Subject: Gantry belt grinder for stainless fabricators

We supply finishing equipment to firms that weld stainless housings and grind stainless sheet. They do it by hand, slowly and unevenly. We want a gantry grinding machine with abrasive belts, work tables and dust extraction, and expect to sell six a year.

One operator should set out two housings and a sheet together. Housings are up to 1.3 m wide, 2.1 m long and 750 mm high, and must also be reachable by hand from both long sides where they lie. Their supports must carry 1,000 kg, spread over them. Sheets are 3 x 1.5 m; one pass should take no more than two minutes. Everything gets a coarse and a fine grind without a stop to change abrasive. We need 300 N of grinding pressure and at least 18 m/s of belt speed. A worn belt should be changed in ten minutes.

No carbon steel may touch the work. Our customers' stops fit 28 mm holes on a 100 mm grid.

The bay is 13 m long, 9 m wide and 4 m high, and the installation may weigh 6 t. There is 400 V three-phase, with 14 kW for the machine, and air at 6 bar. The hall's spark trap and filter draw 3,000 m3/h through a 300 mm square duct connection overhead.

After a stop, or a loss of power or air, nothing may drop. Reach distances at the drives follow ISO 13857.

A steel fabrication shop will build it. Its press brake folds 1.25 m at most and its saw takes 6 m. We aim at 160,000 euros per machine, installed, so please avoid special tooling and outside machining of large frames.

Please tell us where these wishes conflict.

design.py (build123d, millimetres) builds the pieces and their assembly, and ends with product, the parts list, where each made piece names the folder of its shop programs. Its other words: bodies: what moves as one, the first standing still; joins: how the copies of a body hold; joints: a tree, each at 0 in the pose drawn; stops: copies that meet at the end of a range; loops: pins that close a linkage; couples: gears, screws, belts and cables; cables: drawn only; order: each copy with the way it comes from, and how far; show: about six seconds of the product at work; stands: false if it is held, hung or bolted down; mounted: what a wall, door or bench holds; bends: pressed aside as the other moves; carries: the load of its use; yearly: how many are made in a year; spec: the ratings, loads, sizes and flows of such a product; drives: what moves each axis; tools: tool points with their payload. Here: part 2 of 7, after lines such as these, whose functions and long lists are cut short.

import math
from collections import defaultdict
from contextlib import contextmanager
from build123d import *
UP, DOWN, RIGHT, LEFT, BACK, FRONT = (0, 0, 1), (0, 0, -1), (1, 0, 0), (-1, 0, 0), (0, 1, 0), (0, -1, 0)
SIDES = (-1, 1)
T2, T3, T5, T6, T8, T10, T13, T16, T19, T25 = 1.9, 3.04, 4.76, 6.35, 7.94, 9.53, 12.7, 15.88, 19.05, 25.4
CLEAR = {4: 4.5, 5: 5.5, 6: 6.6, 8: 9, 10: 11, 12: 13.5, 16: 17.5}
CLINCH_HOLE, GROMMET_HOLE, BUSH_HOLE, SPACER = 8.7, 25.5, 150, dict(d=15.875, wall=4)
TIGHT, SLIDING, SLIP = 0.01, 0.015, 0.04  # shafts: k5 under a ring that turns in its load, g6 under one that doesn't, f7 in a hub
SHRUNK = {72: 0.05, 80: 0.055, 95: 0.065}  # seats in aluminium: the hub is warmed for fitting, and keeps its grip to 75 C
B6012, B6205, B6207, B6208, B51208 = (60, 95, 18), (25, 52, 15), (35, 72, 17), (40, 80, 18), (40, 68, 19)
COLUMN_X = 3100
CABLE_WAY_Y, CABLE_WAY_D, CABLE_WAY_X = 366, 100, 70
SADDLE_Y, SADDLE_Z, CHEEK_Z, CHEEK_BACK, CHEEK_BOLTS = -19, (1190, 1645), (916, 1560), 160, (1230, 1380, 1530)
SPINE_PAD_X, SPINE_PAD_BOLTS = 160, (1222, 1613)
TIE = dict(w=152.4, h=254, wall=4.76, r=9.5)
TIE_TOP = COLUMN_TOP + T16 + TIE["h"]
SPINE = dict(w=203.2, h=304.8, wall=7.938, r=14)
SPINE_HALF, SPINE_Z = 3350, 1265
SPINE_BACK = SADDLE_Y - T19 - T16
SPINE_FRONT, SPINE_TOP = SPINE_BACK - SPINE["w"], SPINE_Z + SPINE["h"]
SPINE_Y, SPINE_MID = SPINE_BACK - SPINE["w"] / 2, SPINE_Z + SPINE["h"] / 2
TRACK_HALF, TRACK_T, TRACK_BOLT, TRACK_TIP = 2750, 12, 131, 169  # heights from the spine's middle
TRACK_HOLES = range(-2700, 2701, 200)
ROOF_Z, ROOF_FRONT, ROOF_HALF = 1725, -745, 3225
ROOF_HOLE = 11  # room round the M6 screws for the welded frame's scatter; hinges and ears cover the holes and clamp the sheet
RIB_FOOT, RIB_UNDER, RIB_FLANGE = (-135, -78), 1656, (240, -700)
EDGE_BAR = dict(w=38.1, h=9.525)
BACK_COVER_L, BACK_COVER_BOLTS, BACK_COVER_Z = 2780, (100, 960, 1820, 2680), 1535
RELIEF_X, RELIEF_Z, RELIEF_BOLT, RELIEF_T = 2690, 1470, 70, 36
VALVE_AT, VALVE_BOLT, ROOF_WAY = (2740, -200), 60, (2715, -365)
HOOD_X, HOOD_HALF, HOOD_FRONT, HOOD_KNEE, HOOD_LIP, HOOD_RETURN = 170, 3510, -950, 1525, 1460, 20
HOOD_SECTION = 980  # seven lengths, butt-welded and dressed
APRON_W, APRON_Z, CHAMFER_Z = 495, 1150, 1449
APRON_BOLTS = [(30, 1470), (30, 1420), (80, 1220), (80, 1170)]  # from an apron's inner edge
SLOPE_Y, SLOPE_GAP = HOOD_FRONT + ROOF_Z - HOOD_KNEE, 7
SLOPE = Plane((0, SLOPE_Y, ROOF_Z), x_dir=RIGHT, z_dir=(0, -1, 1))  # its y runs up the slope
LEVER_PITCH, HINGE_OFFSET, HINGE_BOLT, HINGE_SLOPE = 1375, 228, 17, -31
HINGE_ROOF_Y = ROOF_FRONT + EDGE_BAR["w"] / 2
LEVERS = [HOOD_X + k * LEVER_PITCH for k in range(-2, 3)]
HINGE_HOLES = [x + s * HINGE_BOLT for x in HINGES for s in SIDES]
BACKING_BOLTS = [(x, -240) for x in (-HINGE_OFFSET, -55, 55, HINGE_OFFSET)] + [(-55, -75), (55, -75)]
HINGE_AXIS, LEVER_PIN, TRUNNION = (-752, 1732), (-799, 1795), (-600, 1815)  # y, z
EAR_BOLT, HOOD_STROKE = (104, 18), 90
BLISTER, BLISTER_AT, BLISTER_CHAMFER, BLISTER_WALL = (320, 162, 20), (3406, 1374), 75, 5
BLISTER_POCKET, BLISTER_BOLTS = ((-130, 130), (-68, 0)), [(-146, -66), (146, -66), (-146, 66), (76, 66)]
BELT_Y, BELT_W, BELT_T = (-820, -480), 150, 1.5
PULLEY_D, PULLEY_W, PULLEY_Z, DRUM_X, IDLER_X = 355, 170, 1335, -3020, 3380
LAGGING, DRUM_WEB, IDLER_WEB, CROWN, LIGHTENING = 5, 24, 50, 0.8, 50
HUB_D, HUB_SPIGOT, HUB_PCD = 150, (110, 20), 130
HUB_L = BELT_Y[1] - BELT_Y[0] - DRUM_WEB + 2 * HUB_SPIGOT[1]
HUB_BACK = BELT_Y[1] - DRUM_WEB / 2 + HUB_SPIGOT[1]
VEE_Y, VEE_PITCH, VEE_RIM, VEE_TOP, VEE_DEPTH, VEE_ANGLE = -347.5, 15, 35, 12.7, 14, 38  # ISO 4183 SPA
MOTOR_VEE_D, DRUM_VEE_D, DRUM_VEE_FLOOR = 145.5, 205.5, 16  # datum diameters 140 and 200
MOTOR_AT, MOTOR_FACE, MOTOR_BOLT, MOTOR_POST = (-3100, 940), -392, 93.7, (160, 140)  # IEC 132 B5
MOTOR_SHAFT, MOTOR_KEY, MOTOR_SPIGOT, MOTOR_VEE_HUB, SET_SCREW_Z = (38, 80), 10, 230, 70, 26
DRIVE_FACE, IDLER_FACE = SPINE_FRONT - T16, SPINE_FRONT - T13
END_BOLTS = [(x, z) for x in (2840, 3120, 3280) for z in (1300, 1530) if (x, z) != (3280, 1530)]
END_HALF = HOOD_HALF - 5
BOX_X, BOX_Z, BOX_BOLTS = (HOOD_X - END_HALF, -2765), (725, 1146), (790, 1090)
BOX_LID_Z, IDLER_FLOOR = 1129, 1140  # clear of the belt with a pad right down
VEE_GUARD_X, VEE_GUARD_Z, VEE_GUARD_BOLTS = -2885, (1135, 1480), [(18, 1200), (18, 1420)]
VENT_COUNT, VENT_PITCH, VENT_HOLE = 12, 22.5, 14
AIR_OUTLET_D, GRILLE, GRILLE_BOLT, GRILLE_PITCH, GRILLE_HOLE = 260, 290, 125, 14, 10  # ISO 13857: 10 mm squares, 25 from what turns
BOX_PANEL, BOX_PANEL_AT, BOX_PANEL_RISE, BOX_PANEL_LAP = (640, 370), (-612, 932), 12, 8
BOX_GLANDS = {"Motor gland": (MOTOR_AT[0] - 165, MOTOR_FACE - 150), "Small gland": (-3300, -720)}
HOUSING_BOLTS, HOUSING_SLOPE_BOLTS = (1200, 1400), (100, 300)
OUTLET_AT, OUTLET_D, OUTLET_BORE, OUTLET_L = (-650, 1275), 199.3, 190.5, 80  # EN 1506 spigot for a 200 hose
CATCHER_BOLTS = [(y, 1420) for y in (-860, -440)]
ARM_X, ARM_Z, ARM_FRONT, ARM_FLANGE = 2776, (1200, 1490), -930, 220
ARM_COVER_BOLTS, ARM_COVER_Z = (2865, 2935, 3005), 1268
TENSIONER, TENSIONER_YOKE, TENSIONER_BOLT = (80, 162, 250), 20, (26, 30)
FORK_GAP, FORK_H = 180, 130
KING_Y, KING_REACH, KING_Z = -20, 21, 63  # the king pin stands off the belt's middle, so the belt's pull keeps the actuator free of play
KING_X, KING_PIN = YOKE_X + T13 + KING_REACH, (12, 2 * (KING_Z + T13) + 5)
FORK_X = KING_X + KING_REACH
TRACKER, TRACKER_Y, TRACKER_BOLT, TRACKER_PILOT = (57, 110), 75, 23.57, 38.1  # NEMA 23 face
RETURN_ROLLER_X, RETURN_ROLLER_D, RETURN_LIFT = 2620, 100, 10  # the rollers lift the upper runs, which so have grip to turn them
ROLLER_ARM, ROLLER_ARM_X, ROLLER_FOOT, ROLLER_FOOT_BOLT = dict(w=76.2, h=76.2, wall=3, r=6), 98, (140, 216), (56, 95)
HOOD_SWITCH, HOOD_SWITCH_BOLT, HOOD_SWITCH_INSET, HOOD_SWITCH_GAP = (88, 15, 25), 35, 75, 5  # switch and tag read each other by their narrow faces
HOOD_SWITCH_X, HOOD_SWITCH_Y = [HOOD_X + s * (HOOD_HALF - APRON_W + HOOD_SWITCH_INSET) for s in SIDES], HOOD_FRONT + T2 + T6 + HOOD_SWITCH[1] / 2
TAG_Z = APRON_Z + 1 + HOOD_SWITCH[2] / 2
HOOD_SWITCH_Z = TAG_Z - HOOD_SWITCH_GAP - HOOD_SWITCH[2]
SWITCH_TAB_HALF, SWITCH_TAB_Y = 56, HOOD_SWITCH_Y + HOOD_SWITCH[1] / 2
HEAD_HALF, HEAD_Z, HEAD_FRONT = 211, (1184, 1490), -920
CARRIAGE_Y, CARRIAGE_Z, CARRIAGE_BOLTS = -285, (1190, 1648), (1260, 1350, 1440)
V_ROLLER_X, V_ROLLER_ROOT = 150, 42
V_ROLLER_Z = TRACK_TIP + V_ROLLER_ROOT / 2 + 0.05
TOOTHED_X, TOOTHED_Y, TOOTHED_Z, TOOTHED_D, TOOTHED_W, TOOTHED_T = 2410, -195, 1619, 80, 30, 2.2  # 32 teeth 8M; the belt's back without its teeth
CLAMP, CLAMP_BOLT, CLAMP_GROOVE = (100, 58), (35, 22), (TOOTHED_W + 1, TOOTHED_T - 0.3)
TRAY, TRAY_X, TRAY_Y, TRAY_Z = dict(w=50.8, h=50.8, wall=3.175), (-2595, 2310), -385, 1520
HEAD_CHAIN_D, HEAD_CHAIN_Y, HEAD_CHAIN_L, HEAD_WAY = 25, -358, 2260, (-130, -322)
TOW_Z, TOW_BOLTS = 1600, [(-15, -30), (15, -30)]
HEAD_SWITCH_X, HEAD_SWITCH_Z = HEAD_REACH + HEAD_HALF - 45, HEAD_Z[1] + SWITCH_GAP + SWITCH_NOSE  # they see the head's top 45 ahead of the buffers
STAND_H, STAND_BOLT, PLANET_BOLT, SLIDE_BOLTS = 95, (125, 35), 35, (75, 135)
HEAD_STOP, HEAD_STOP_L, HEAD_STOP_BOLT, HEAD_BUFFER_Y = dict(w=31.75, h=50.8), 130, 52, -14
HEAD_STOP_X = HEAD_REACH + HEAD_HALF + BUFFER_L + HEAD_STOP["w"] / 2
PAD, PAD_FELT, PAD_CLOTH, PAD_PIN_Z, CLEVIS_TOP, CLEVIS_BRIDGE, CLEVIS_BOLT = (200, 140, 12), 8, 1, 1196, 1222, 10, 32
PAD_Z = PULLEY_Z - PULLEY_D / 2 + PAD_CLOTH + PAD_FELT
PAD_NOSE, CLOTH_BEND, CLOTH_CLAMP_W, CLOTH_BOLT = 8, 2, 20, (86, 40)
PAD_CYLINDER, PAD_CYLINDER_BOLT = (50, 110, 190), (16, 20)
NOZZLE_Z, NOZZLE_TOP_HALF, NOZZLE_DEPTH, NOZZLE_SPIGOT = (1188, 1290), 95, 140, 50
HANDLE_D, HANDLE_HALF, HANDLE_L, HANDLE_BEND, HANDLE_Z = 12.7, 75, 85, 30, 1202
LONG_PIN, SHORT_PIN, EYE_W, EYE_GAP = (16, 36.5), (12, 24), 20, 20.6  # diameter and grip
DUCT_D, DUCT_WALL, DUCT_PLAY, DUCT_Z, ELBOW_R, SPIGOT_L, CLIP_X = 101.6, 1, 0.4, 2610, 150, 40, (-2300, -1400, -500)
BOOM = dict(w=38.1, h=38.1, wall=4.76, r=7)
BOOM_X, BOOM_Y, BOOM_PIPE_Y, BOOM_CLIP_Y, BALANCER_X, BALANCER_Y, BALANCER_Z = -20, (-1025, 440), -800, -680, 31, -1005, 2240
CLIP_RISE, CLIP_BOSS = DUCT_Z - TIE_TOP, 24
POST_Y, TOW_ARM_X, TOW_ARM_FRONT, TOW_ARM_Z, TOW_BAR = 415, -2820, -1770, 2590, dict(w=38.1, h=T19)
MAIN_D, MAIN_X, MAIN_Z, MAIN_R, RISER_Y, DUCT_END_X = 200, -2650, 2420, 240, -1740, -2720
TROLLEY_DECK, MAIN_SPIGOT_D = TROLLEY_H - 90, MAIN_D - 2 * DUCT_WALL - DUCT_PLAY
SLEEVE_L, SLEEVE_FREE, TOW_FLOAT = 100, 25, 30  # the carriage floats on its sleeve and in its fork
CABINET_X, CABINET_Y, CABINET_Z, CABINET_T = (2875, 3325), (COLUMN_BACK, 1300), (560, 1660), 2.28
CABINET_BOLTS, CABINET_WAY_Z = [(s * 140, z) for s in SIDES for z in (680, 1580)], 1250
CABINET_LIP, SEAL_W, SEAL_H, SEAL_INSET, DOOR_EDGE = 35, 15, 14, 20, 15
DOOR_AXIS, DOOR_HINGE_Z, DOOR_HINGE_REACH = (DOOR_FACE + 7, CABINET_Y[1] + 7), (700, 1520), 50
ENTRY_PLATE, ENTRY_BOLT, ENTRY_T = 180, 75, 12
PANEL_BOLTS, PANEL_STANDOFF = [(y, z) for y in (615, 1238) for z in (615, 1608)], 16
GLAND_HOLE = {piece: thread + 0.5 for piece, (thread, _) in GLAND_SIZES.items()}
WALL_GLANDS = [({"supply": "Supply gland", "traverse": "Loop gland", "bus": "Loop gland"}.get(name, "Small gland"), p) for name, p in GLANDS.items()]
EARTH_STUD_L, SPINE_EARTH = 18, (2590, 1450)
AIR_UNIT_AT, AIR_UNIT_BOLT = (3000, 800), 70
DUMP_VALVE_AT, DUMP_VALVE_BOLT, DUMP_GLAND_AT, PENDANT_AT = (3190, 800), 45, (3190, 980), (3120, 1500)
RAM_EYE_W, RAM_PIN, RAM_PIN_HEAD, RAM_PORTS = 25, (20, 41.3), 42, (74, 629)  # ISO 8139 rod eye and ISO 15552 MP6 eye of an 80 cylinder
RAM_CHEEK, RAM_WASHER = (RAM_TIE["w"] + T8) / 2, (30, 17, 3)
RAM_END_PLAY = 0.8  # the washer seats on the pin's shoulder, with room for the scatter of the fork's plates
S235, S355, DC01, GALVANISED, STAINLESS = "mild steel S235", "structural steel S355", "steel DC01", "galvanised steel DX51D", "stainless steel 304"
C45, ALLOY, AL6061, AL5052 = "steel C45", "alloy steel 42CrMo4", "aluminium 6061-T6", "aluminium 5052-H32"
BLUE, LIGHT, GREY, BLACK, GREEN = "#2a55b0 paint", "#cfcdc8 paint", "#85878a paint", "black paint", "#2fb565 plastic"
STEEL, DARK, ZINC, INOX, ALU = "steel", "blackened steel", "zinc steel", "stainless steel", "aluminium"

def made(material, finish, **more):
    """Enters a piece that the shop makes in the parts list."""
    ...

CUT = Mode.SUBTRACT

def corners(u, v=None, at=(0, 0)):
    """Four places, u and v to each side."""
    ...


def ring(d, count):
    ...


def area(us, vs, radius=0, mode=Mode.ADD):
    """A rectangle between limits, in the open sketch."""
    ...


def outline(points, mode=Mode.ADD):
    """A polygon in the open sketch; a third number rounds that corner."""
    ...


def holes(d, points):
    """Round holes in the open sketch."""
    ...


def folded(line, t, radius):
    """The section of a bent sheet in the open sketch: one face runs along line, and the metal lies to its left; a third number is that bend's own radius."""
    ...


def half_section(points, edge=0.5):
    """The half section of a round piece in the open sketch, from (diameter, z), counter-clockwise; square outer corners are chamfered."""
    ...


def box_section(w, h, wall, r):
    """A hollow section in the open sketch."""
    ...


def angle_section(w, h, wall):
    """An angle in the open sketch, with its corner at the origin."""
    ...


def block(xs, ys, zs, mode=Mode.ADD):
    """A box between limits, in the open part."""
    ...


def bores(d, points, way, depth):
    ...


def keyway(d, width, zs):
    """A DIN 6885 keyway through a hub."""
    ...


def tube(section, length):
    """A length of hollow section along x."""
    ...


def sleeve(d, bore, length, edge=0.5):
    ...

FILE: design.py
# ---------------------------------------------------------------- beam

def spine_half(s, top_holes, back_holes=()):
    """Half of the spine, from its butt weld outward; the saw takes 6 m at most."""
    front, wall = -SPINE["w"] / 2, SPINE["wall"]
    with BuildPart() as part:
        with BuildSketch(Plane.YZ):
            box_section(**SPINE)
        extrude(amount=s * SPINE_HALF)
        bores(8, [(x, front, k * TRACK_BOLT) for x in TRACK_HOLES if s * x > 0 for k in SIDES], BACK, wall)
        bores(8, [(s * HEAD_STOP_X, front, k * HEAD_STOP_BOLT) for k in SIDES], BACK, wall)
        bores(8, [(s * (RETURN_ROLLER_X - ROLLER_ARM_X) + x, front, z) for x, z in corners(*ROLLER_FOOT_BOLT)], BACK, wall)
        bores(CLEAR[12], [(s * x, front, z - SPINE_MID) for x, z in END_BOLTS], BACK, wall)
        bores(6, [(s * x, -front, z - SPINE_MID) for x, z in [*back_holes, *((x, BACK_COVER_Z) for x in BACK_COVER_BOLTS)]], FRONT, wall)
        bores(8, [(s * TOOTHED_X + x, TOOTHED_Y + y - SPINE_Y, SPINE["h"] / 2) for x, y in top_holes], DOWN, wall)
    return part.part


@made(S355, GREY)
def make_left_spine():
    return spine_half(-1, [(x, 0) for x in SLIDE_BOLTS])


@made(S355, GREY)
def make_right_spine():
    return spine_half(1, [(STAND_BOLT[0], s * STAND_BOLT[1]) for s in SIDES], [(RELIEF_X + s * RELIEF_BOLT, RELIEF_Z) for s in SIDES] + [SPINE_EARTH])


@made(S235, GREY)
def make_thread_plate():  # lies inside the spine's end, for the end plate's screws
    low, high, inner = SPINE_Z + 17, SPINE_TOP - 20, END_BOLTS[0][0] - 25
    with BuildPart() as part:
        with BuildSketch(Plane.XZ):
            area((inner, SPINE_HALF - 10), (low, high))
            area((inner + 45, SPINE_HALF - 40), (low + 40, high - 40), 15, CUT)
            holes(12, END_BOLTS)
        extrude(amount=T16 / 2, both=True)
    return part.part


@made(S235, GREY)
def make_roller_foot():  # screwed to the spine once the carriage is on its tracks
    with BuildPart() as part:
        with BuildSketch(Plane.XZ):
            RectangleRounded(*ROLLER_FOOT, 8)
            holes(CLEAR[8], corners(*ROLLER_FOOT_BOLT))
        extrude(amount=T16)
    return part.part


@made(S235, GREY)
def make_roller_arm():  # lies inside the belt loops and holds a return roller at both ends
    return tube(ROLLER_ARM, SPINE_FRONT - T16 - ARM_FRONT)


@made(S235, GREY)
def make_roller_lug():
    root, half = ROLLER_ARM["w"] / 2 - ROLLER_ARM_X, ROLLER_ARM["h"] / 2 - ROLLER_ARM["r"]
    with BuildPart() as part:
        with BuildSketch(Plane.XZ):
            outline([(root, -half), (20, -20, 12), (20, 20, 12), (root, half)])
            holes(CLEAR[10], [(0, 0)])
        extrude(amount=T8 / 2, both=True)
    return part.part


@made(S235, GREY)
def make_spine_pad():  # slotted, so that the beam can't strain the guides
    with BuildPart() as part:
        with BuildSketch(Plane.XZ):
            area((-60, 60), SADDLE_Z, 8)
            with Locations(*[(0, z) for z in SPINE_PAD_BOLTS]):
                SlotCenterToCenter(4, CLEAR[16], mode=CUT)
        extrude(amount=-T16)
    return part.part


@made(S235, GREY)
def make_roof_rib():
    top = ROOF_Z - T2
    seat = ROOF_FRONT + EDGE_BAR["w"]
    with BuildPart() as part:
        with BuildSketch(Plane.YZ):
            outline([(RIB_FOOT[0], SPINE_TOP), (RIB_FOOT[1], SPINE_TOP), (RIB_FOOT[1], top - T6), (seat, top - T6), (seat, top - EDGE_BAR["h"]),
                     (ROOF_FRONT + 5, top - EDGE_BAR["h"]), (ROOF_FRONT + 45, RIB_UNDER), (RIB_FOOT[0], RIB_UNDER, 12)])
        extrude(amount=T13 / 2, both=True)
    return part.part


@made(S235, GREY)
def make_rib_flange():
    with BuildPart() as part:
        with BuildSketch():
            half, front = RIB_FLANGE[0] / 2, RIB_FLANGE[1]
            outline([(-half, front), (half, front), (half, front + 160), (30, RIB_FOOT[1]), (-30, RIB_FOOT[1]), (-half, front + 160)])
            holes(6, corners(*EAR_BOLT, at=(0, TRUNNION[0])))
        extrude(amount=T6)
    return part.part


@made(S235, GREY)
def make_chain_tray():  # keeps the head's energy chain behind the belts
    with BuildPart() as part:
        with BuildSketch(Plane.YZ.offset(TRAY_X[0])):
            angle_section(**TRAY)
        extrude(amount=TRAY_X[1] - TRAY_X[0])
        bores(12.5, [(s * HEAD_SWITCH_X, HEAD_CHAIN_Y - TRAY_Y, 0) for s in SIDES], UP, TRAY["wall"])
    return part.part


@made(S235, GREY)
def make_tray_hanger():
    with BuildPart() as part:
        with BuildSketch(Plane.XZ):
            area((-15, 15), (TRAY_Z + 15, RIB_UNDER))
        extrude(amount=T10)
    return part.part


@made(S235, LIGHT)
def make_edge_bar():  # takes the hinge screws under the roof and under the hood
    with BuildPart() as part:
        with BuildSketch(Plane.YZ):
            Rectangle(EDGE_BAR["w"], EDGE_BAR["h"])
        extrude(amount=ROOF_HALF - 25)
        bores(6, [(x - HOOD_X, 0, -EDGE_BAR["h"] / 2) for x in HINGE_HOLES if x > HOOD_X], UP, EDGE_BAR["h"])
    return part.part


def roof(s):
    screws = [(x, HINGE_ROOF_Y) for x in HINGE_HOLES] + [p for x in LEVERS for p in corners(*EAR_BOLT, at=(x, TRUNNION[0]))]
    with BuildPart() as part:
        with BuildSketch():
            area((HOOD_X + s * 0.25, HOOD_X + s * ROOF_HALF), (ROOF_FRONT, SPINE_BACK + T2))
            holes(ROOF_HOLE, [p for p in screws if s * (p[0] - HOOD_X) > 0])
            if s > 0:
                holes(180, [(TOOTHED_X, TOOTHED_Y)])
                holes(CLINCH_HOLE, [(VALVE_AT[0], VALVE_AT[1] + k * VALVE_BOLT) for k in SIDES])
            holes(90, [(s * ROOF_WAY[0], ROOF_WAY[1])])
        extrude(amount=T2)
    return part.part


@made(DC01, LIGHT)
def make_left_roof():
    return roof(-1)


@made(DC01, LIGHT)
def make_right_roof():
    return roof(1)


@made(DC01, LIGHT)
def make_back_cover():
    with BuildPart() as part:
        with BuildSketch(Plane.XZ):
            area((0.25, BACK_COVER_L), (BACK_COVER_Z - 20, ROOF_Z - T2 - 0.5))
            holes(CLEAR[6], [(x, BACK_COVER_Z) for x in BACK_COVER_BOLTS])
        extrude(amount=T2 / 2, both=True)
    return part.part


def end_line(s, inset=0.0):
    """The knee and the top of the chamfer at one end of the beam (x, z), inset from the housing's outside."""
    x, knee, top = HOOD_X + s * (END_HALF - inset), CHAMFER_Z - inset * math.tan(math.pi / 8), ROOF_Z - 10 * inset
    return (x, knee), (x - s * (top - knee), top)


def end_screws(s):
    """Where an end housing is screwed to the edge of its plate, and which way each head faces."""
    (x, knee), _ = end_line(s)
    y, slant = SPINE_FRONT - (T16 if s < 0 else T13) / 2, math.sqrt(0.5)
    return [(Vector(x, y, z), Vector(s, 0, 0)) for z in HOUSING_BOLTS] + [(Vector(x - s * u * slant, y, knee + u * slant), Vector(s * slant, 0, slant)) for u in HOUSING_SLOPE_BOLTS]


BOX_SCREWS = [(Vector(x, SPINE_FRONT - T16 / 2, z), Vector(s, 0, 0)) for x, s in zip(BOX_X, SIDES) for z in BOX_BOLTS]


@made(S235, GREY)
def make_drive_plate():
    knee, top = end_line(-1, T2)
    with BuildPart() as part:
        with BuildSketch(Plane.XZ.offset(-SPINE_FRONT)):
            outline([(knee[0], BOX_Z[0] + 10), (BOX_X[1] - T2, BOX_Z[0] + 10), (BOX_X[1] - T2, SPINE_TOP + 30), (top[0] + 40, top[1]), top, (*knee, 5)])
            holes(CLEAR[12], [(-x, z) for x, z in END_BOLTS] + corners(*MOTOR_POST, at=MOTOR_AT))
            holes(60.3, [(DRUM_X, PULLEY_Z)])
            holes(6, [(VEE_GUARD_X + x, z) for x, z in VEE_GUARD_BOLTS])
            holes(AIR_OUTLET_D, [MOTOR_AT])  # the motor's cooling air leaves here, through the grille
            holes(6, corners(GRILLE_BOLT, at=MOTOR_AT))
        extrude(amount=T16)
        for at, way in end_screws(-1) + BOX_SCREWS:
            bores(6, [at], -way, T2 + 14)
    return part.part


@made(DC01, GREY)
def make_motor_grille():  # keeps fingers from the V-belt drive
    row = range(-8 * GRILLE_PITCH, 9 * GRILLE_PITCH, GRILLE_PITCH)
    with BuildPart() as part:
        with BuildSketch(Plane.XZ):
            RectangleRounded(GRILLE, GRILLE, 10)
            holes(CLEAR[6], corners(GRILLE_BOLT))
            with Locations(*[(u, v) for u in row for v in row if math.hypot(u, v) < (AIR_OUTLET_D - GRILLE_PITCH) / 2]):
                Rectangle(GRILLE_HOLE, GRILLE_HOLE, mode=CUT)
        extrude(amount=-T2)
    return part.part


@made(S235, GREY)
def make_idler_plate():
    knee, top = end_line(1, T2)
    with BuildPart() as part:
        with BuildSketch(Plane.XZ.offset(-SPINE_FRONT)):
            outline([(ARM_X - 15, APRON_Z + 30), (knee[0], APRON_Z + 5), (*knee, 5), top, (top[0] - 40, top[1]), (ARM_X - 15, SPINE_TOP + 30)])
            holes(CLEAR[12], END_BOLTS)
        extrude(amount=T13)
        for at, way in end_screws(1):
            bores(6, [at], -way, T2 + 14)
    return part.part


def switch_notch(k):
    """The limits in x and y of the notch in which a hood switch and its tab stand."""
    return [HOOD_SWITCH_X[k] + s * (SWITCH_TAB_HALF + 1) for s in SIDES], (HOOD_FRONT, SWITCH_TAB_Y + T5)


def end_housing(s):
    """End wall and chamfer in one; the chamfer is cut back to follow the hood's slope."""
    knee, top = end_line(s)
    front, floor = HOOD_FRONT + T2 + 2, BOX_Z[1] + 1 if s < 0 else IDLER_FLOOR
    line = [top, knee, (knee[0], floor)] if s < 0 else [(knee[0] - APRON_W + 10, floor), (knee[0], floor), knee, top]
    chamfer_plane = Plane((knee[0], 0, knee[1]), x_dir=(-s, 0, 1), z_dir=(-1, 0, -s))  # x up the chamfer, y as the machine's
    start, rise = HOOD_KNEE - CHAMFER_Z - 4, ROOF_Z - CHAMFER_Z + 2
    with BuildPart() as part:
        with BuildSketch(Plane.XZ.offset(-SPINE_FRONT)):
            folded(line, T2, 2)
        extrude(amount=SPINE_FRONT - front)
        with BuildSketch(chamfer_plane):
            outline([(start * math.sqrt(2), front), (rise * math.sqrt(2), front), (rise * math.sqrt(2), front + rise - start)])
        extrude(amount=2 * T2, both=True, mode=CUT)
        for at, way in end_screws(s):
            bores(CLEAR[6], [at], -way, T2)
        if s < 0:
            bores(OUTLET_BORE, [(knee[0], *OUTLET_AT)], RIGHT, T2)
            bores(CLEAR[6], [(knee[0], *p) for p in CATCHER_BOLTS], RIGHT, T2)
        else:
            block(*switch_notch(1), (floor, floor + T2), CUT)
    return part.part


@made(DC01, LIGHT)
def make_drive_housing():
    return end_housing(-1)


@made(DC01, LIGHT)
def make_idler_housing():
    return end_housing(1)


@made(S235, LIGHT)
def make_outlet_spigot():  # for a 200 hose
    return sleeve(OUTLET_D, OUTLET_BORE, OUTLET_L, 0)


@made(STAINLESS, INOX)
def make_spark_catcher():  # strips the sparks off the belts and turns them to the outlet
    with BuildPart() as part:
        with BuildSketch(Plane.XZ.offset(-OUTLET_AT[0])):
            folded([(0, 22), (0, -22), (125, -45)], T3, 4)
        extrude(amount=260, both=True)
        bores(CLEAR[6], [(0, y, 0) for y, _ in CATCHER_BOLTS], RIGHT, T3)
    return part.part


@made(S235, LIGHT)
def make_switch_tab():
    with BuildPart() as part:
        with BuildSketch(Plane.XZ):
            area((-SWITCH_TAB_HALF, SWITCH_TAB_HALF), (-40, HOOD_SWITCH[2] / 2 + 1), 3)
            holes(4, [(s * HOOD_SWITCH_BOLT, 0) for s in SIDES])
        extrude(amount=-T5)
    return part.part


@made(DC01, LIGHT)
def make_motor_box():
    with BuildPart() as part:
        with BuildSketch(Plane.XZ.offset(-SPINE_FRONT)):
            folded([(BOX_X[0], BOX_Z[1]), (BOX_X[0], BOX_Z[0]), (BOX_X[1], BOX_Z[0]), (BOX_X[1], BOX_LID_Z + T2)], T2, 2)
        extrude(amount=SPINE_FRONT - HOOD_FRONT - T2)
        for at, way in BOX_SCREWS:
            bores(CLEAR[6], [at], -way, T2)
        for piece, p in BOX_GLANDS.items():
            bores(GLAND_HOLE[piece], [(*p, BOX_Z[0])], UP, T2)
        with BuildSketch(Plane.YZ.offset(BOX_X[1])):
            with Locations(BOX_PANEL_AT):
                RectangleRounded(*(size - 2 * BOX_PANEL_LAP for size in BOX_PANEL), 15)
        extrude(amount=-T2, mode=CUT)
    return part.part


@made(DC01, LIGHT)
def make_box_panel():  # half of the motor box's cross-broken side; the brake can't cross two bends, so one diagonal is a weld
    (u, v), land = (size / 2 for size in BOX_PANEL), 3
    peak, corner, tips = Vector(0, 0, BOX_PANEL_RISE), Vector(u, v), (Vector(-u, v), Vector(u, -v))
    ridge = Plane(peak, x_dir=(-v, u, 0), z_dir=corner - peak)
    flanks = [(tip - peak - ridge.z_dir * (tip - peak).dot(ridge.z_dir)).normalized() for tip in tips]
    start, end = ridge.z_dir * 2, corner - peak - ridge.z_dir * 6
    with BuildPart() as part:
        with BuildSketch(ridge.offset(start.length)):
            left, right = (tuple(ridge.to_local_coords(peak + way * land))[:2] for way in flanks)
            folded([right, (0, 0), left], T2, 4)
        extrude(amount=(end - start).length)
        for s, tip, way in zip((1, -1), tips, flanks):
            facet = Plane(peak, x_dir=ridge.z_dir, z_dir=ridge.z_dir.cross(way) * s)
            with BuildSketch(facet):
                outline([tuple(facet.to_local_coords(p))[:2] for p in (peak + start + way * land, peak + end + way * land, tip)])
            extrude(amount=T2)
    return part.part


@made(DC01, LIGHT)
def make_motor_box_lid():  # keeps sparks and hands off the motor; the V-belts rise through its notch
    with BuildPart() as part:
        with BuildSketch():
            area((BOX_X[0] + T2, BOX_X[1] - T2), (HOOD_FRONT + T2, DRIVE_FACE - 1))
            area((MOTOR_AT[0] - 70, DRUM_X + 80), (VEE_Y - 25, DRIVE_FACE), mode=CUT)
            area(*switch_notch(0), mode=CUT)
        extrude(amount=T2)
    return part.part


@made(DC01, BLACK)
def make_vee_guard():  # shuts the gap between the drive plate and the rear pulley
    with BuildPart() as part:
        with BuildSketch(Plane.XY.offset(VEE_GUARD_Z[0])):
            folded([(30, 0), (0, 0), (0, BELT_Y[1] + PULLEY_W / 2 + 4 - DRIVE_FACE)], T3, 3)
        extrude(amount=VEE_GUARD_Z[1] - VEE_GUARD_Z[0])
        bores(CLEAR[6], [(x, 0, z) for x, z in VEE_GUARD_BOLTS], FRONT, T3)
    return part.part


@made(DC01, LIGHT)
def make_motor_box_front():
    with BuildPart() as part:
        with BuildSketch(Plane.XZ):
            area(BOX_X, BOX_Z, 2 + T2)
            with Locations(MOTOR_AT):
                with GridLocations(VENT_PITCH, VENT_PITCH, VENT_COUNT, VENT_COUNT):
                    Rectangle(VENT_HOLE, VENT_HOLE, mode=CUT)
            with Locations((HOOD_SWITCH_X[0], HOOD_SWITCH_Z)):
                Rectangle(HOOD_SWITCH[0] + 6, HOOD_SWITCH[2] + 6, mode=CUT)
        extrude(amount=-T2)
    return part.part


# ---------------------------------------------------------------- belt drive and tensioners

@made(S355, STEEL)
def make_drum_axle():  # stands still, welded into the drive plate
    rear, nose = DRIVE_FACE - HUB_BACK, DRIVE_FACE - HUB_BACK + HUB_L
    big, small, shoulder = B6012[0] - SLIDING, B6208[0] - SLIDING, rear - 0.5  # the front bearing is clamped and the rear one floats
    with BuildPart() as part:
        with BuildSketch(Plane.XZ):
            half_section([(0, -12), (60, -12), (60, 0), (69, 0), (69, shoulder), (big, shoulder), (big, rear + 22), (51, rear + 22),
                          (51, nose - B6208[2]), (small, nose - B6208[2]), (small, nose - 0.5), (0, nose - 0.5)])
        revolve(axis=Axis.Z)
        bores(12, [(0, 0, nose - 0.5)], DOWN, 26)
    return part.part


@made(S355, STEEL)
def make_axle_washer():
    return sleeve(50, CLEAR[12], 8)


@made(AL6061, ALU)
def make_drum_hub():
    spigot, step = HUB_SPIGOT[0] - SLIP, HUB_SPIGOT[1]
    rear, front = (size[1] - SHRUNK[size[1]] for size in (B6012, B6208))
    with BuildPart() as part:
        with BuildSketch(Plane.XZ):
            half_section([(rear, 0), (spigot, 0), (spigot, step), (HUB_D, step), (HUB_D, HUB_L - step), (spigot, HUB_L - step), (spigot, HUB_L),
                          (front, HUB_L), (front, HUB_L - B6208[2]), (72, HUB_L - B6208[2]), (72, 165), (86, 165), (86, B6012[2]), (rear, B6012[2])])
        revolve(axis=Axis.Z)
        bores(8, [(*p, step) for p in ring(HUB_PCD, 6)], UP, 20)
        bores(8, [(*p, HUB_L - step) for p in ring(HUB_PCD, 6)], DOWN, 20)
    return part.part


@made(AL6061, ALU)
def make_drive_pulley():
    outer, half, web = PULLEY_D - 2 * LAGGING, PULLEY_W / 2, DRUM_WEB / 2
    rim = outer - 20
    with BuildPart() as part:
        with BuildSketch(Plane.XZ):
            half_section([(rim, -half), (outer, -half), (outer, half), (rim, half), (rim, web), (HUB_SPIGOT[0], web), (HUB_SPIGOT[0], -web), (rim, -web)], 1)
        revolve(axis=Axis.Z)
        bores(CLEAR[8], [(*p, -web) for p in ring(HUB_PCD, 6)], UP, DRUM_WEB)
    return part.part


def vee_rim(d):
    """A rim with two SPA grooves about z = 0, as (diameter, z)."""
    floor = VEE_TOP / 2 - VEE_DEPTH * math.tan(math.radians(VEE_ANGLE / 2))
    groove = [(d, -VEE_TOP / 2), (d - 2 * VEE_DEPTH, -floor), (d - 2 * VEE_DEPTH, floor), (d, VEE_TOP / 2)]
    return [(d, -VEE_RIM / 2)] + [(u, s * VEE_PITCH / 2 + z) for s in SIDES for u, z in groove] + [(d, VEE_RIM / 2)]


@made(AL6061, ALU)
def make_drum_vee_pulley():
    face = VEE_Y - BELT_Y[1] - DRUM_WEB / 2
    spigot = HUB_SPIGOT[0] - SLIP
    with BuildPart() as part:
        with BuildSketch(Plane.XZ):
            half_section([(152, -VEE_RIM / 2), *vee_rim(DRUM_VEE_D), (170, VEE_RIM / 2), (170, face), (spigot, face), (spigot, face + 3),
                          (80, face + 3), (80, face - DRUM_VEE_FLOOR), (152, face - DRUM_VEE_FLOOR)])
        revolve(axis=Axis.Z)
        bores(CLEAR[8], [(*p, face) for p in ring(HUB_PCD, 6)], DOWN, DRUM_VEE_FLOOR)
    return part.part


@made(C45, DARK)
def make_motor_vee_pulley():
    end = MOTOR_FACE + MOTOR_SHAFT[1] - VEE_Y
    with BuildPart() as part:
        with BuildSketch(Plane.XZ):
            half_section([(MOTOR_SHAFT[0], -VEE_RIM / 2), *vee_rim(MOTOR_VEE_D), (MOTOR_VEE_HUB, VEE_RIM / 2), (MOTOR_VEE_HUB, end), (MOTOR_SHAFT[0], end)])
        revolve(axis=Axis.Z)
        keyway(MOTOR_SHAFT[0], MOTOR_KEY, (-VEE_RIM / 2, end))
        bores(8, [(0, 0, SET_SCREW_Z)], RIGHT, MOTOR_VEE_HUB / 2)
    return part.part

@made(S235, GREY)
def make_motor_plate():  # the slots tension the V-belts
    with BuildPart() as part:
        with BuildSketch():
            RectangleRounded(2 * MOTOR_POST[0] + 50, 2 * MOTOR_POST[1] + 70, 15)
            holes(MOTOR_SPIGOT + 0.4, [(0, 0)])
            holes(CLEAR[12], corners(MOTOR_BOLT))
            with Locations(*corners(*MOTOR_POST)):
                SlotCenterToCenter(24, CLEAR[12], rotation=90, mode=CUT)
        extrude(amount=T13)
    return part.part


@made(S355, DARK)
def make_motor_post():
    length = DRIVE_FACE - MOTOR_FACE - T13
    with BuildPart() as part:
        with BuildSketch(Plane.XZ):
            half_section([(0, 0), (40, 0), (40, length), (0, length)])
        revolve(axis=Axis.Z)
        bores(12, [(0, 0, 0)], UP, 26)
        bores(12, [(0, 0, length)], DOWN, 26)
    return part.part


@made(S235, GREY)
def make_tension_arm():
    with BuildPart() as part:
        with BuildSketch(Plane.XZ.offset(-IDLER_FACE)):
            folded([(ARM_FLANGE, ARM_Z[1]), (0, ARM_Z[1]), (0, ARM_Z[0]), (ARM_FLANGE, ARM_Z[0])], T6, 8)
        extrude(amount=IDLER_FACE - ARM_FRONT - T3)
        bores(CLEAR[10], [(0, *p) for y in BELT_Y for p in corners(*TENSIONER_BOLT, at=(y, PULLEY_Z))], RIGHT, T6)
    return part.part


@made(DC01, "#a9aaa8 paint")
def make_arm_cover():
    with BuildPart() as part:
        with BuildSketch(Plane.XZ):
            area((ARM_X, HOOD_X + HOOD_HALF - APRON_W + 15), ARM_Z, 5)
            holes(CLEAR[6], [(x, ARM_COVER_Z) for x in ARM_COVER_BOLTS])
        extrude(amount=-T3)
    return part.part


@made(AL6061, ALU)
def make_cover_spacer():
    return sleeve(SPACER["d"], SPACER["d"] - 2 * SPACER["wall"], BELT_Y[0] - TENSIONER[0] / 2 - ARM_FRONT - T3, 0)


@made(S235, GREY)
def make_yoke_plate():  # carries the fork's king pin and the tracking actuator
    half = KING_PIN[1] / 2 + 10
    with BuildPart() as part:
        with BuildSketch(Plane.YZ):
            outline([(-52, -half, 5), (42, -half, 5), (TRACKER_Y + 34, -36, 5), (TRACKER_Y + 34, 36, 5), (42, half, 5), (-52, half, 5)])
            holes(CLEAR[10], corners(*TENSIONER_BOLT))
            holes(TRACKER_PILOT + 0.3, [(TRACKER_Y, 0)])
            holes(CLEAR[5], corners(TRACKER_BOLT, at=(TRACKER_Y, 0)))
        extrude(amount=T13)
    return part.part


@made(S235, GREY)
def make_king_lug():  # reamed in line with its fellow after welding
    with BuildPart() as part:
        with BuildSketch():
            outline([(-KING_REACH, -22), (15, -15, 10), (15, 15, 10), (-KING_REACH, 22)])
            holes(KING_PIN[0], [(0, 0)])
        extrude(amount=T13 / 2, both=True)
    return part.part


@made(S235, GREY)
def make_steering_lug():
    with BuildPart() as part:
        with BuildSketch():
            outline([(KING_REACH, -12), (KING_REACH, 12), (-12, 12, 8), (-12, -12, 8)])
            SlotCenterToCenter(1, SHORT_PIN[0] + 0.2, rotation=90, mode=CUT)
        extrude(amount=T5 / 2, both=True)
    return part.part


@made(S235, GREY)
def make_fork_back():  # swings on the upright king pin to track the belt
    with BuildPart() as part:
        with BuildSketch(Plane.YZ):
            Rectangle(FORK_GAP, FORK_H)
        extrude(amount=T13)
    return part.part


@made(S235, GREY)
def make_fork_leg():
    with BuildPart() as part:
        with BuildSketch(Plane.XZ):
            outline([(FORK_X - IDLER_X, -FORK_H / 2), (30, -30, 20), (30, 30, 20), (FORK_X - IDLER_X, FORK_H / 2)])
            holes(12.3, [(0, 0)])
        extrude(amount=T10 / 2, both=True)
    return part.part


@made(AL6061, ALU)
def make_idler_pulley():  # crowned
    half, web, rim, seat = PULLEY_W / 2, IDLER_WEB / 2, PULLEY_D - 24, IDLER_WEB / 2 - B6207[2]
    bore = B6207[1] - SHRUNK[B6207[1]]
    one_side = [(64, seat), (bore, seat), (bore, web), (rim, web), (rim, half), (PULLEY_D - 2 * CROWN, half), (PULLEY_D, half / 2)]
    with BuildPart() as part:
        with BuildSketch(Plane.XZ):
            half_section([(d, -z) for d, z in one_side] + one_side[::-1], 1)
        revolve(axis=Axis.Z)
        bores(LIGHTENING, [(*p, -web) for p in ring(220, 10)], UP, IDLER_WEB)
    return part.part


@made(C45, STEEL)
def make_idler_axle():
    half, d = FORK_GAP / 2, B6207[0] - 0.02
    with BuildPart() as part:
        with BuildSketch(Plane.XZ):
            half_section([(0, -half), (d, -half), (d, half), (0, half)])
        revolve(axis=Axis.Z)
        bores(12, [(0, 0, -half)], UP, 26)
        bores(12, [(0, 0, half)], DOWN, 26)
    return part.part


@made(S355, STEEL)
def make_idler_spacer():
    return sleeve(44, B6207[0] + 0.2, (FORK_GAP - IDLER_WEB) / 2 - 0.1)


# ---------------------------------------------------------------- hood

HOOD_LINE = [(SLOPE_Y - SLOPE_GAP, ROOF_Z - SLOPE_GAP), (HOOD_FRONT, HOOD_KNEE), (HOOD_FRONT, HOOD_LIP)]


def slope_holes(middle, half):
    """The hinge and lever screws that fall on a length of hood, cut in the open part."""
    for d, spots in ((CLEAR[6], [(x, HINGE_SLOPE) for x in HINGE_HOLES]), (CLEAR[5], [(x + u, v) for x in LEVERS for u, v in BACKING_BOLTS])):
        bores(d, [SLOPE.from_local_coords((x - middle, v, 0)) for x, v in spots if abs(x - middle) < half], -SLOPE.z_dir, T2)


def hood_section(k):
    with BuildPart() as part:
        with BuildSketch(Plane.YZ):
            folded(HOOD_LINE + [(HOOD_FRONT + HOOD_RETURN, HOOD_LIP)], T2, 2)
        extrude(amount=HOOD_SECTION / 2, both=True)
        slope_holes(HOOD_X + k * HOOD_SECTION, HOOD_SECTION / 2)
    return part.part


@made(DC01, LIGHT)
def make_hood_outer_left():
    return hood_section(-2)


@made(DC01, LIGHT)
def make_hood_inner_left():
    return hood_section(-1)


@made(DC01, LIGHT)
def make_hood_middle():
    return hood_section(0)


@made(DC01, LIGHT)
def make_hood_inner_right():
    return hood_section(1)


@made(DC01, LIGHT)
def make_hood_outer_right():
    return hood_section(2)


HOOD_END_HALF = (HOOD_HALF - 2.5 * HOOD_SECTION) / 2


def hood_end(s):
    """An end length of the hood, with the apron that covers the pulleys and the chamfered corner."""
    half, bend = HOOD_END_HALF, 3
    knee = half - (HOOD_KNEE - CHAMFER_Z) + bend  # where the chamfer crosses the bend
    run = (ROOF_Z - HOOD_KNEE) * math.sqrt(2) - bend
    with BuildPart() as part:
        with BuildSketch(Plane.YZ.offset(-s * half)):
            folded(HOOD_LINE, T2, 2)
        extrude(amount=s * (half + knee))
        with BuildSketch(Plane.XZ.offset(-HOOD_FRONT)):
            inner = s * (half - APRON_W)
            outline([(inner, APRON_Z), (s * half, APRON_Z), (s * half, CHAMFER_Z), (s * knee, HOOD_KNEE - bend), (inner, HOOD_KNEE - bend)])
            if s > 0:
                with Locations((BLISTER_AT[0] - HOOD_X - HOOD_HALF + half, BLISTER_AT[1])):
                    area(*BLISTER_POCKET, 12, CUT)
                    holes(CLEAR[5], BLISTER_BOLTS)
        extrude(amount=-T2)
        bores(CLEAR[6], [(inner + s * x, HOOD_FRONT, z) for x, z in APRON_BOLTS], BACK, T2)
        with BuildSketch(SLOPE):
            outline([(s * knee, -run), (s * knee, 0), (s * (knee - run / math.sqrt(2)), 0)])
        extrude(amount=2 * T2, both=True, mode=CUT)
        slope_holes(HOOD_X + s * (HOOD_HALF - half), half)
    return part.part


@made(DC01, LIGHT)
def make_hood_left_end():
    return hood_end(-1)


@made(DC01, LIGHT)
def make_hood_right_end():
    return hood_end(1)


@made(S235, LIGHT)
def make_apron_stiffener():
    low, knee, high = APRON_Z + 5, APRON_Z + 85, APRON_Z + 335
    with BuildPart() as part:
        with BuildSketch(Plane.XZ):
            outline([(10, low, 5), (125, low, 5), (125, knee, 5), (50, knee + 40, 20), (50, high, 5), (10, high, 5)])
            holes(6, APRON_BOLTS)
            holes(4, [(HOOD_SWITCH_INSET + s * HOOD_SWITCH_BOLT, TAG_Z) for s in SIDES])
        extrude(amount=T6 / 2, both=True)
    return part.part


@made(AL6061, LIGHT)
def make_axle_cover():
    u, v = BLISTER[0] / 2, BLISTER[1] / 2
    with BuildPart() as part:
        with BuildSketch(Plane.XZ):
            outline([(-u, -v, 4), (u, -v, 4), (u, v - BLISTER_CHAMFER, 4), (u - BLISTER_CHAMFER, v, 4), (-u, v, 4)])
        extrude(amount=BLISTER[2])
        with BuildSketch(Plane.XZ):
            area(*BLISTER_POCKET, 12)
        extrude(amount=BLISTER[2] - BLISTER_WALL, mode=CUT)
        bores(5, [(x, 0, z) for x, z in BLISTER_BOLTS], FRONT, 10)
    return part.part


@made(S235, LIGHT)
def make_hood_lever():
    toe, heel = (SLOPE.from_local_coords((0, v, 0)) for v in (-205, -60))
    with BuildPart() as part:
        with BuildSketch(Plane.YZ):
            outline([(toe.Y, toe.Z), (heel.Y, heel.Z), (LEVER_PIN[0] + 16, LEVER_PIN[1] + 17, 14), (LEVER_PIN[0] - 14, LEVER_PIN[1] + 17, 14), (toe.Y - 6, toe.Z + 6)])
            holes(SHORT_PIN[0] + 0.2, [LEVER_PIN])
        extrude(amount=T5 / 2, both=True)
    return part.part


@made(S235, LIGHT)
def make_lever_backing():
    with BuildPart() as part:
        with BuildSketch():
            outline([(-245, -255), (245, -255), (245, -215), (75, -58), (-75, -58), (-245, -215)])
            holes(5, BACKING_BOLTS)
        extrude(amount=-T5)
    return part.part


@made(S235, LIGHT)
def make_trunnion_ear():
    high = TRUNNION[1] - ROOF_Z
    with BuildPart() as part:
        with BuildSketch(Plane.XZ):
            folded([(32, high + 20), (32, high - 28), (76, 36), (76, 0), (118, 0)], T5, 5)
        extrude(amount=30, both=True)
        bores(16.3, [(32, 0, high)], RIGHT, T5)
        bores(CLEAR[6], [(EAR_BOLT[0], s * EAR_BOLT[1], 0) for s in SIDES], UP, T5)
    return part.part


def pin(d, grip, groove, clip):
    """A headed pin with a groove for a DIN 6799 clip."""
    shank, start, head = d - 0.06, -grip - 0.2, d + 6
    with BuildPart() as part:
        with BuildSketch(Plane.XZ):
            half_section([(0, start - 5), (shank, start - 5), (shank, 0), (head, 0), (head, 4), (0, 4)])
            area((groove / 2, d), (start - clip - 0.05, start), mode=CUT)
        revolve(axis=Axis.Z)
    return part.part


@made("stainless steel 303", INOX)
def make_short_pin():
    return pin(*SHORT_PIN, 9, 1.1)


@made("stainless steel 303", INOX)
def make_long_pin():
    return pin(*LONG_PIN, 12, 1.3)


@made("stainless steel 303", INOX)
def make_ram_pin():  # its stepped end takes a washer and a DIN 6799 12 clip
    shank, shoulder = RAM_PIN[0] - 0.06, -RAM_PIN[1] - RAM_END_PLAY
    start = shoulder - RAM_WASHER[2] - 0.2
    with BuildPart() as part:
        with BuildSketch(Plane.XZ):
            half_section([(0, start - 5), (16, start - 5), (16, shoulder), (shank, shoulder), (shank, 0), (RAM_PIN_HEAD, 0), (RAM_PIN_HEAD, 4), (0, 4)])
            area((6, 10), (start - 1.35, start), mode=CUT)
        revolve(axis=Axis.Z)
    return part.part


@made(ALLOY, ZINC)
def make_king_pin():
    return pin(*KING_PIN, 9, 1.1)


# ---------------------------------------------------------------- head and its drive

@made(AL6061, ALU)
def make_carriage_plate():
    half = HEAD_HALF - T5
    with BuildPart() as part:
        with BuildSketch(Plane.XZ):
            area((-half, half), CARRIAGE_Z, 10)
            holes(12, corners(V_ROLLER_X, V_ROLLER_Z, at=(0, SPINE_MID)))
            holes(CLEAR[6], corners(*CLAMP_BOLT, at=(0, TOOTHED_Z)))
            holes(6, [(x, TOW_Z + z) for x, z in TOW_BOLTS])
        extrude(amount=T16)
        for s in SIDES:
            bores(8, [(s * half, -T16 / 2, z) for z in CARRIAGE_BOLTS], (-s, 0, 0), 20)
    return part.part


@made(AL6061, ALU)
def make_clamp_block():  # the plate seats on its lands and squeezes the belt into the groove
    length, (wide, deep) = TOOTHED_Y - TOOTHED_D / 2 - CARRIAGE_Y, CLAMP_GROOVE
    with BuildPart() as part:
        with BuildSketch():
            RectangleRounded(*CLAMP, 4)
            holes(CLEAR[6], corners(*CLAMP_BOLT))
        extrude(amount=length)
        block((-CLAMP[0] / 2, CLAMP[0] / 2), (-wide / 2, wide / 2), (length - deep, length), CUT)
    return part.part


@made(GALVANISED, ZINC)
def make_chain_tow():  # carries the moving end of the head's energy chain
    with BuildPart() as part:
        with BuildSketch(Plane.YZ):
            folded([(0, -42), (0, 0), (-74, 0)], T3, 3)
        extrude(amount=27, both=True)
        bores(CLEAR[6], [(x, 0, z) for x, z in TOW_BOLTS], FRONT, T3)
        bores(CLEAR[4], [(0, HEAD_CHAIN_Y - CARRIAGE_Y + T16 + s * 8, 0) for s in SIDES], DOWN, T3)
    return part.part


@made(AL5052, LIGHT)
def make_head_housing():
    with BuildPart() as part:
        with BuildSketch(Plane.XZ.offset(-CARRIAGE_Y)):
            folded([(HEAD_HALF, HEAD_Z[0]), (HEAD_HALF, HEAD_Z[1]), (-HEAD_HALF, HEAD_Z[1]), (-HEAD_HALF, HEAD_Z[0])], T5, 7)
        extrude(amount=CARRIAGE_Y - HEAD_FRONT - T5)
        block((-HEAD_HALF, HEAD_HALF), (CARRIAGE_Y - T16 - 1, CARRIAGE_Y), (HEAD_Z[1] - 30, HEAD_Z[1]), CUT)
        bores(CLEAR[8], [(-HEAD_HALF, CARRIAGE_Y - T16 / 2, z) for z in CARRIAGE_BOLTS], RIGHT, 2 * HEAD_HALF)
        bores(CLEAR[6], [(*p, HEAD_Z[1]) for y in BELT_Y for p in corners(*PAD_CYLINDER_BOLT, at=(0, y))], DOWN, T5)
        bores(GROMMET_HOLE, [(*HEAD_WAY, HEAD_Z[1])], DOWN, T5)
    return part.part


@made(AL5052, LIGHT)
def make_head_front():
    with BuildPart() as part:
        with BuildSketch(Plane.XZ):
            outline([(-HEAD_HALF, HEAD_Z[0]), (HEAD_HALF, HEAD_Z[0]), (HEAD_HALF, HEAD_Z[1], 7 + T5), (-HEAD_HALF, HEAD_Z[1], 7 + T5)])
        extrude(amount=-T5)
    return part.part


NOZZLE_H, NOZZLE_RUN, NOZZLE_SKIRT = NOZZLE_Z[1] - NOZZLE_Z[0], HEAD_HALF - NOZZLE_TOP_HALF, 12


@made(AL5052, LIGHT)
def make_nozzle_top():
    drop = NOZZLE_H - NOZZLE_SKIRT
    slope = math.hypot(NOZZLE_RUN, drop)
    with BuildPart() as part:
        with BuildSketch(Plane.XZ):
            folded([(HEAD_HALF, NOZZLE_SKIRT), (NOZZLE_TOP_HALF, NOZZLE_H), (-NOZZLE_TOP_HALF, NOZZLE_H), (-HEAD_HALF, NOZZLE_SKIRT)], T2, 2)
        extrude(amount=NOZZLE_DEPTH)
        with BuildSketch(*[Plane((s * NOZZLE_TOP_HALF, 0, NOZZLE_H), x_dir=(s * NOZZLE_RUN, 0, -drop), z_dir=(drop, 0, s * NOZZLE_RUN)) for s in SIDES]):
            outline([(4, -NOZZLE_DEPTH), (slope, -NOZZLE_DEPTH), (slope, -6)])
        extrude(amount=2 * T2, both=True, mode=CUT)
        bores(DUCT_D - 6, [(0, -NOZZLE_DEPTH / 2, NOZZLE_H)], DOWN, T2)
    return part.part


@made(AL5052, LIGHT)
def make_nozzle_wall():
    high, facet = NOZZLE_H - T2, math.hypot(NOZZLE_RUN, NOZZLE_DEPTH)
    end = (HEAD_HALF - 2 * NOZZLE_RUN / facet, -2 * NOZZLE_DEPTH / facet)
    with BuildPart() as part:
        with BuildSketch():
            folded([(-end[0], end[1]), (-NOZZLE_TOP_HALF, -NOZZLE_DEPTH), (NOZZLE_TOP_HALF, -NOZZLE_DEPTH), end], T2, 2)
        extrude(amount=high - 1.5)
        block((4 - NOZZLE_TOP_HALF, NOZZLE_TOP_HALF - 4), (-NOZZLE_DEPTH, T2 - NOZZLE_DEPTH), (0, high))
        with BuildSketch(*[Plane((s * NOZZLE_TOP_HALF, -NOZZLE_DEPTH, 0), x_dir=(s * NOZZLE_RUN, NOZZLE_DEPTH, 0), z_dir=(NOZZLE_DEPTH, -s * NOZZLE_RUN, 0)) for s in SIDES]):
            outline([(3, high), (3, high - 2.2), (facet, NOZZLE_SKIRT - 2.6), (facet, high)])
        extrude(amount=2 * T2, both=True, mode=CUT)
        bores(HANDLE_D + 0.4, [(s * HANDLE_HALF, -NOZZLE_DEPTH, HANDLE_Z - NOZZLE_Z[0]) for s in SIDES], BACK, T2)
    return part.part


@made(AL6061, ALU)
def make_nozzle_spigot():  # for a 100 hose
    return sleeve(DUCT_D, DUCT_D - 2 * T2, NOZZLE_SPIGOT, 0)


@made("aluminium 6061-T4", ALU)
def make_head_handle():  # its legs pass through the nozzle to the head's front
    with BuildPart() as part:
        with BuildLine() as path:
            FilletPolyline((-HANDLE_HALF, NOZZLE_DEPTH), (-HANDLE_HALF, -HANDLE_L), (HANDLE_HALF, -HANDLE_L), (HANDLE_HALF, NOZZLE_DEPTH), radius=HANDLE_BEND)
        with BuildSketch(Plane((-HANDLE_HALF, NOZZLE_DEPTH, 0), z_dir=FRONT)):
            Circle(HANDLE_D / 2)
        sweep(path=path.wire())
    return part.part


@made(AL6061, ALU)
def make_pad_body():  # its ends are rounded to lead the belt in
    eye = PAD_PIN_Z - PAD_Z
    with BuildPart() as part:
        with BuildSketch():
            Rectangle(*PAD[:2])
            holes(5, corners(*CLOTH_BOLT))
        extrude(amount=PAD[2])
        fillet(part.edges().filter_by(Axis.Y).group_by(Axis.Z)[0], PAD_NOSE)
        block((-20, 20), (-EYE_W / 2, EYE_W / 2), (PAD[2], eye + 14))
        bores(LONG_PIN[0], [(0, -EYE_W / 2, eye)], BACK, EYE_W)
    return part.part


@made(AL6061, ALU)
def make_pad_clevis():  # lets the pad swivel five degrees each way
    top, half = CLEVIS_TOP - PAD_PIN_Z, LONG_PIN[1] / 2
    with BuildPart() as part:
        block((-20, 20), (-CLEVIS_BOLT - 10, CLEVIS_BOLT + 10), (top - CLEVIS_BRIDGE, top))
        block((-20, 20), (-half, half), (-15, top - CLEVIS_BRIDGE))
        block((-20, 20), (-EYE_GAP / 2, EYE_GAP / 2), (-15, top - CLEVIS_BRIDGE), CUT)
        bores(LONG_PIN[0], [(0, -half, 0)], BACK, 2 * half)
        bores(CLEAR[6], [(0, s * CLEVIS_BOLT, top) for s in SIDES], DOWN, 10)
    return part.part


@made("felt", "#d8d2c0 felt")
def make_pad_felt():
    half, top = PAD[0] / 2, PAD[2] - CLOTH_BEND
    with BuildPart() as part:
        with BuildSketch(Plane.XZ):
            folded([(half, top), (half, 0), (-half, 0), (-half, top)], PAD_FELT, PAD_NOSE)
        extrude(amount=PAD[1] / 2, both=True)
    return part.part


@made("fabric", "#303030 fabric")
def make_graphite_cloth():  # wrapped round both ends and clamped on top, so that the belt meets no edge and four screws renew it
    half, end, nose = PAD[0] / 2 + PAD_FELT, CLOTH_BOLT[0] - CLOTH_CLAMP_W / 2, PAD_NOSE + PAD_FELT
    with BuildPart() as part:
        with BuildSketch(Plane.XZ):
            folded([(end, PAD[2]), (half, PAD[2]), (half, -PAD_FELT, nose), (-half, -PAD_FELT, nose), (-half, PAD[2]), (-end, PAD[2])], PAD_CLOTH, CLOTH_BEND)
        extrude(amount=PAD[1] / 2, both=True)
        bores(CLEAR[5], [(*p, PAD[2]) for p in corners(*CLOTH_BOLT)], UP, PAD_CLOTH)
    return part.part


@made(STAINLESS, INOX)
def make_cloth_clamp():
    with BuildPart() as part:
        with BuildSketch():
            RectangleRounded(CLOTH_CLAMP_W, PAD[1], 3)
            holes(CLEAR[5], [(0, s * CLOTH_BOLT[1]) for s in SIDES])
        extrude(amount=T3)
    return part.part


@made(S235, GREY)
def make_traverse_stand():
    with BuildPart() as part:
        with BuildSketch(Plane.XZ):
            folded([(-55, STAND_H - T8), (70, STAND_H - T8), (70, 0), (150, 0)], T8, 10)
        extrude(amount=55, both=True)
        bores(60.4, [(0, 0, STAND_H)], DOWN, T8)
        bores(CLEAR[8], [(*p, STAND_H) for p in corners(PLANET_BOLT)] + [(STAND_BOLT[0], s * STAND_BOLT[1], T8) for s in SIDES], DOWN, T8)
    return part.part


@made(S235, ZINC)
def make_idler_slide():  # the slots tension the toothed belt
    with BuildPart() as part:
        with BuildSketch():
            area((-35, SLIDE_BOLTS[1] + 32), (-35, 35), 8)
            holes(12, [(0, 0)])
            with Locations(*[(x, 0) for x in SLIDE_BOLTS]):
                SlotCenterToCenter(24, 9.5, mode=CUT)
        extrude(amount=T13)
    return part.part


@made(S235, DARK)
def make_head_stop():
    with BuildPart() as part:
        Box(HEAD_STOP["w"], HEAD_STOP["h"], HEAD_STOP_L)
        bores(CLEAR[8], [(0, -HEAD_STOP["h"] / 2, s * HEAD_STOP_BOLT) for s in SIDES], BACK, HEAD_STOP["h"])
        bores(8, [(-HEAD_STOP["w"] / 2, HEAD_BUFFER_Y, 0)], RIGHT, HEAD_STOP["w"])
    return part.part


# ---------------------------------------------------------------- ducts and their arms

@made(GALVANISED, ZINC)
def make_cross_duct():
    return sleeve(DUCT_D, DUCT_D - 2 * DUCT_WALL, BOOM_X - DUCT_END_X - 2 * ELBOW_R, 0)


@made(GALVANISED, ZINC)
def make_boom_duct():
    return sleeve(DUCT_D, DUCT_D - 2 * DUCT_WALL, CABLE_WAY_Y - ELBOW_R - BOOM_PIPE_Y, 0)


@made(S235, GREY)
def make_hose_boom():
    return tube(BOOM, BOOM_Y[1] - BOOM_Y[0])


@made(S235, GREY)
def make_tow_arm():
    return tube(BOOM, BOOM_Y[1] - TOW_ARM_FRONT)


@made(S235, GREY)
def make_tow_finger():  # stands on the tow arm's end, in the suction carriage's fork
    return tube(BOOM, MAIN_Z + MAIN_R + TROLLEY_DECK - TOW_FLOAT - TOW_ARM_Z - BOOM["h"])


@made(S235, GREY)
def make_tow_bar():
    with BuildPart() as part:
        with BuildSketch(Plane.YZ.offset(20)):
            Rectangle(*TOW_BAR.values())
        extrude(amount=TOW_ARM_X - MAIN_X - 40)
        bores(8, [(0, 0, -TOW_BAR["h"] / 2)], UP, TOW_BAR["h"])
    return part.part


@made(S235, GREY)
def make_boom_post():
    return tube(BOOM, 2 * CLIP_RISE - T19)


@made(S235, GREY)
def make_tow_post():
    return tube(BOOM, TOW_ARM_Z - TIE_TOP - T19)


@made(S355, GREY)
def make_post_foot():  # spreads the arm's moment across the tie beam
    with BuildPart() as part:
        with BuildSketch():
            RectangleRounded(56, TIE["w"] - 8, 6)
        extrude(amount=T19)
    return part.part


@made(S235, GREY)
def make_clip_boss():  # gives a thin tube a full thread
    with BuildPart() as part:
        with BuildSketch():
            RectangleRounded(CLIP_BOSS, CLIP_BOSS, 3)
            holes(8, [(0, 0)])
        extrude(amount=T13)
    return part.part


# ---------------------------------------------------------------- cabinet

HINGE_ROWS = [z + s * HINGE_BOLT for z in DOOR_HINGE_Z for s in SIDES]
WALL_NUTS = [(x + s * bolt, z) for (x, z), bolt in ((AIR_UNIT_AT, AIR_UNIT_BOLT), (DUMP_VALVE_AT, DUMP_VALVE_BOLT)) for s in SIDES]
WALL_HINGE_NUTS, DOOR_HINGE_NUTS = ([(at - DOOR_HINGE_REACH, z) for z in HINGE_ROWS] for at in DOOR_AXIS)


@made(DC01, "#b9c8e4 paint")
def make_cabinet_shell():
    (x0, x1), (y0, y1) = CABINET_X, CABINET_Y
    with BuildPart() as part:
        with BuildSketch(Plane.XY.offset(CABINET_Z[0])):
            folded([(x1, y1 - CABINET_LIP), (x1, y1), (x0, y1), (x0, y0), (x1, y0), (x1, y0 + CABINET_LIP)], CABINET_T, 2.5)
        extrude(amount=CABINET_Z[1] - CABINET_Z[0])
        bores(CLEAR[6], [(COLUMN_X + x, y0, z) for x, z in CABINET_BOLTS + corners(ENTRY_BOLT, at=(0, CABINET_WAY_Z))], BACK, CABINET_T)
        bores(BUSH_HOLE, [(COLUMN_X, y0, CABINET_WAY_Z)], BACK, CABINET_T)
        bores(CLINCH_HOLE, [(x, y1, z) for x, z in WALL_NUTS + WALL_HINGE_NUTS], FRONT, CABINET_T)
        bores(GLAND_HOLE["Small gland"], [(DUMP_GLAND_AT[0], y1, DUMP_GLAND_AT[1])], FRONT, CABINET_T)
        bores(CLEAR[5], [(x0, *p) for p in PANEL_BOLTS], RIGHT, CABINET_T)
        for piece, p in WALL_GLANDS:
            bores(GLAND_HOLE[piece], [(x0, *p)], RIGHT, CABINET_T)
    return part.part


@made(DC01, "#b9c8e4 paint")
def make_cabinet_sill():  # closes the rim on which the door's seal bears, above and below
    with BuildPart() as part:
        with BuildSketch(Plane.YZ):
            area((CABINET_Y[0] + CABINET_LIP, CABINET_Y[1] - CABINET_LIP), (0, CABINET_LIP))
        extrude(amount=-CABINET_T)
    return part.part


@made(DC01, "#b9c8e4 paint")
def make_cabinet_lid():  # top and bottom
    with BuildPart() as part:
        with BuildSketch():
            area(CABINET_X, CABINET_Y, 2.5 + CABINET_T)
        extrude(amount=CABINET_T)
    return part.part
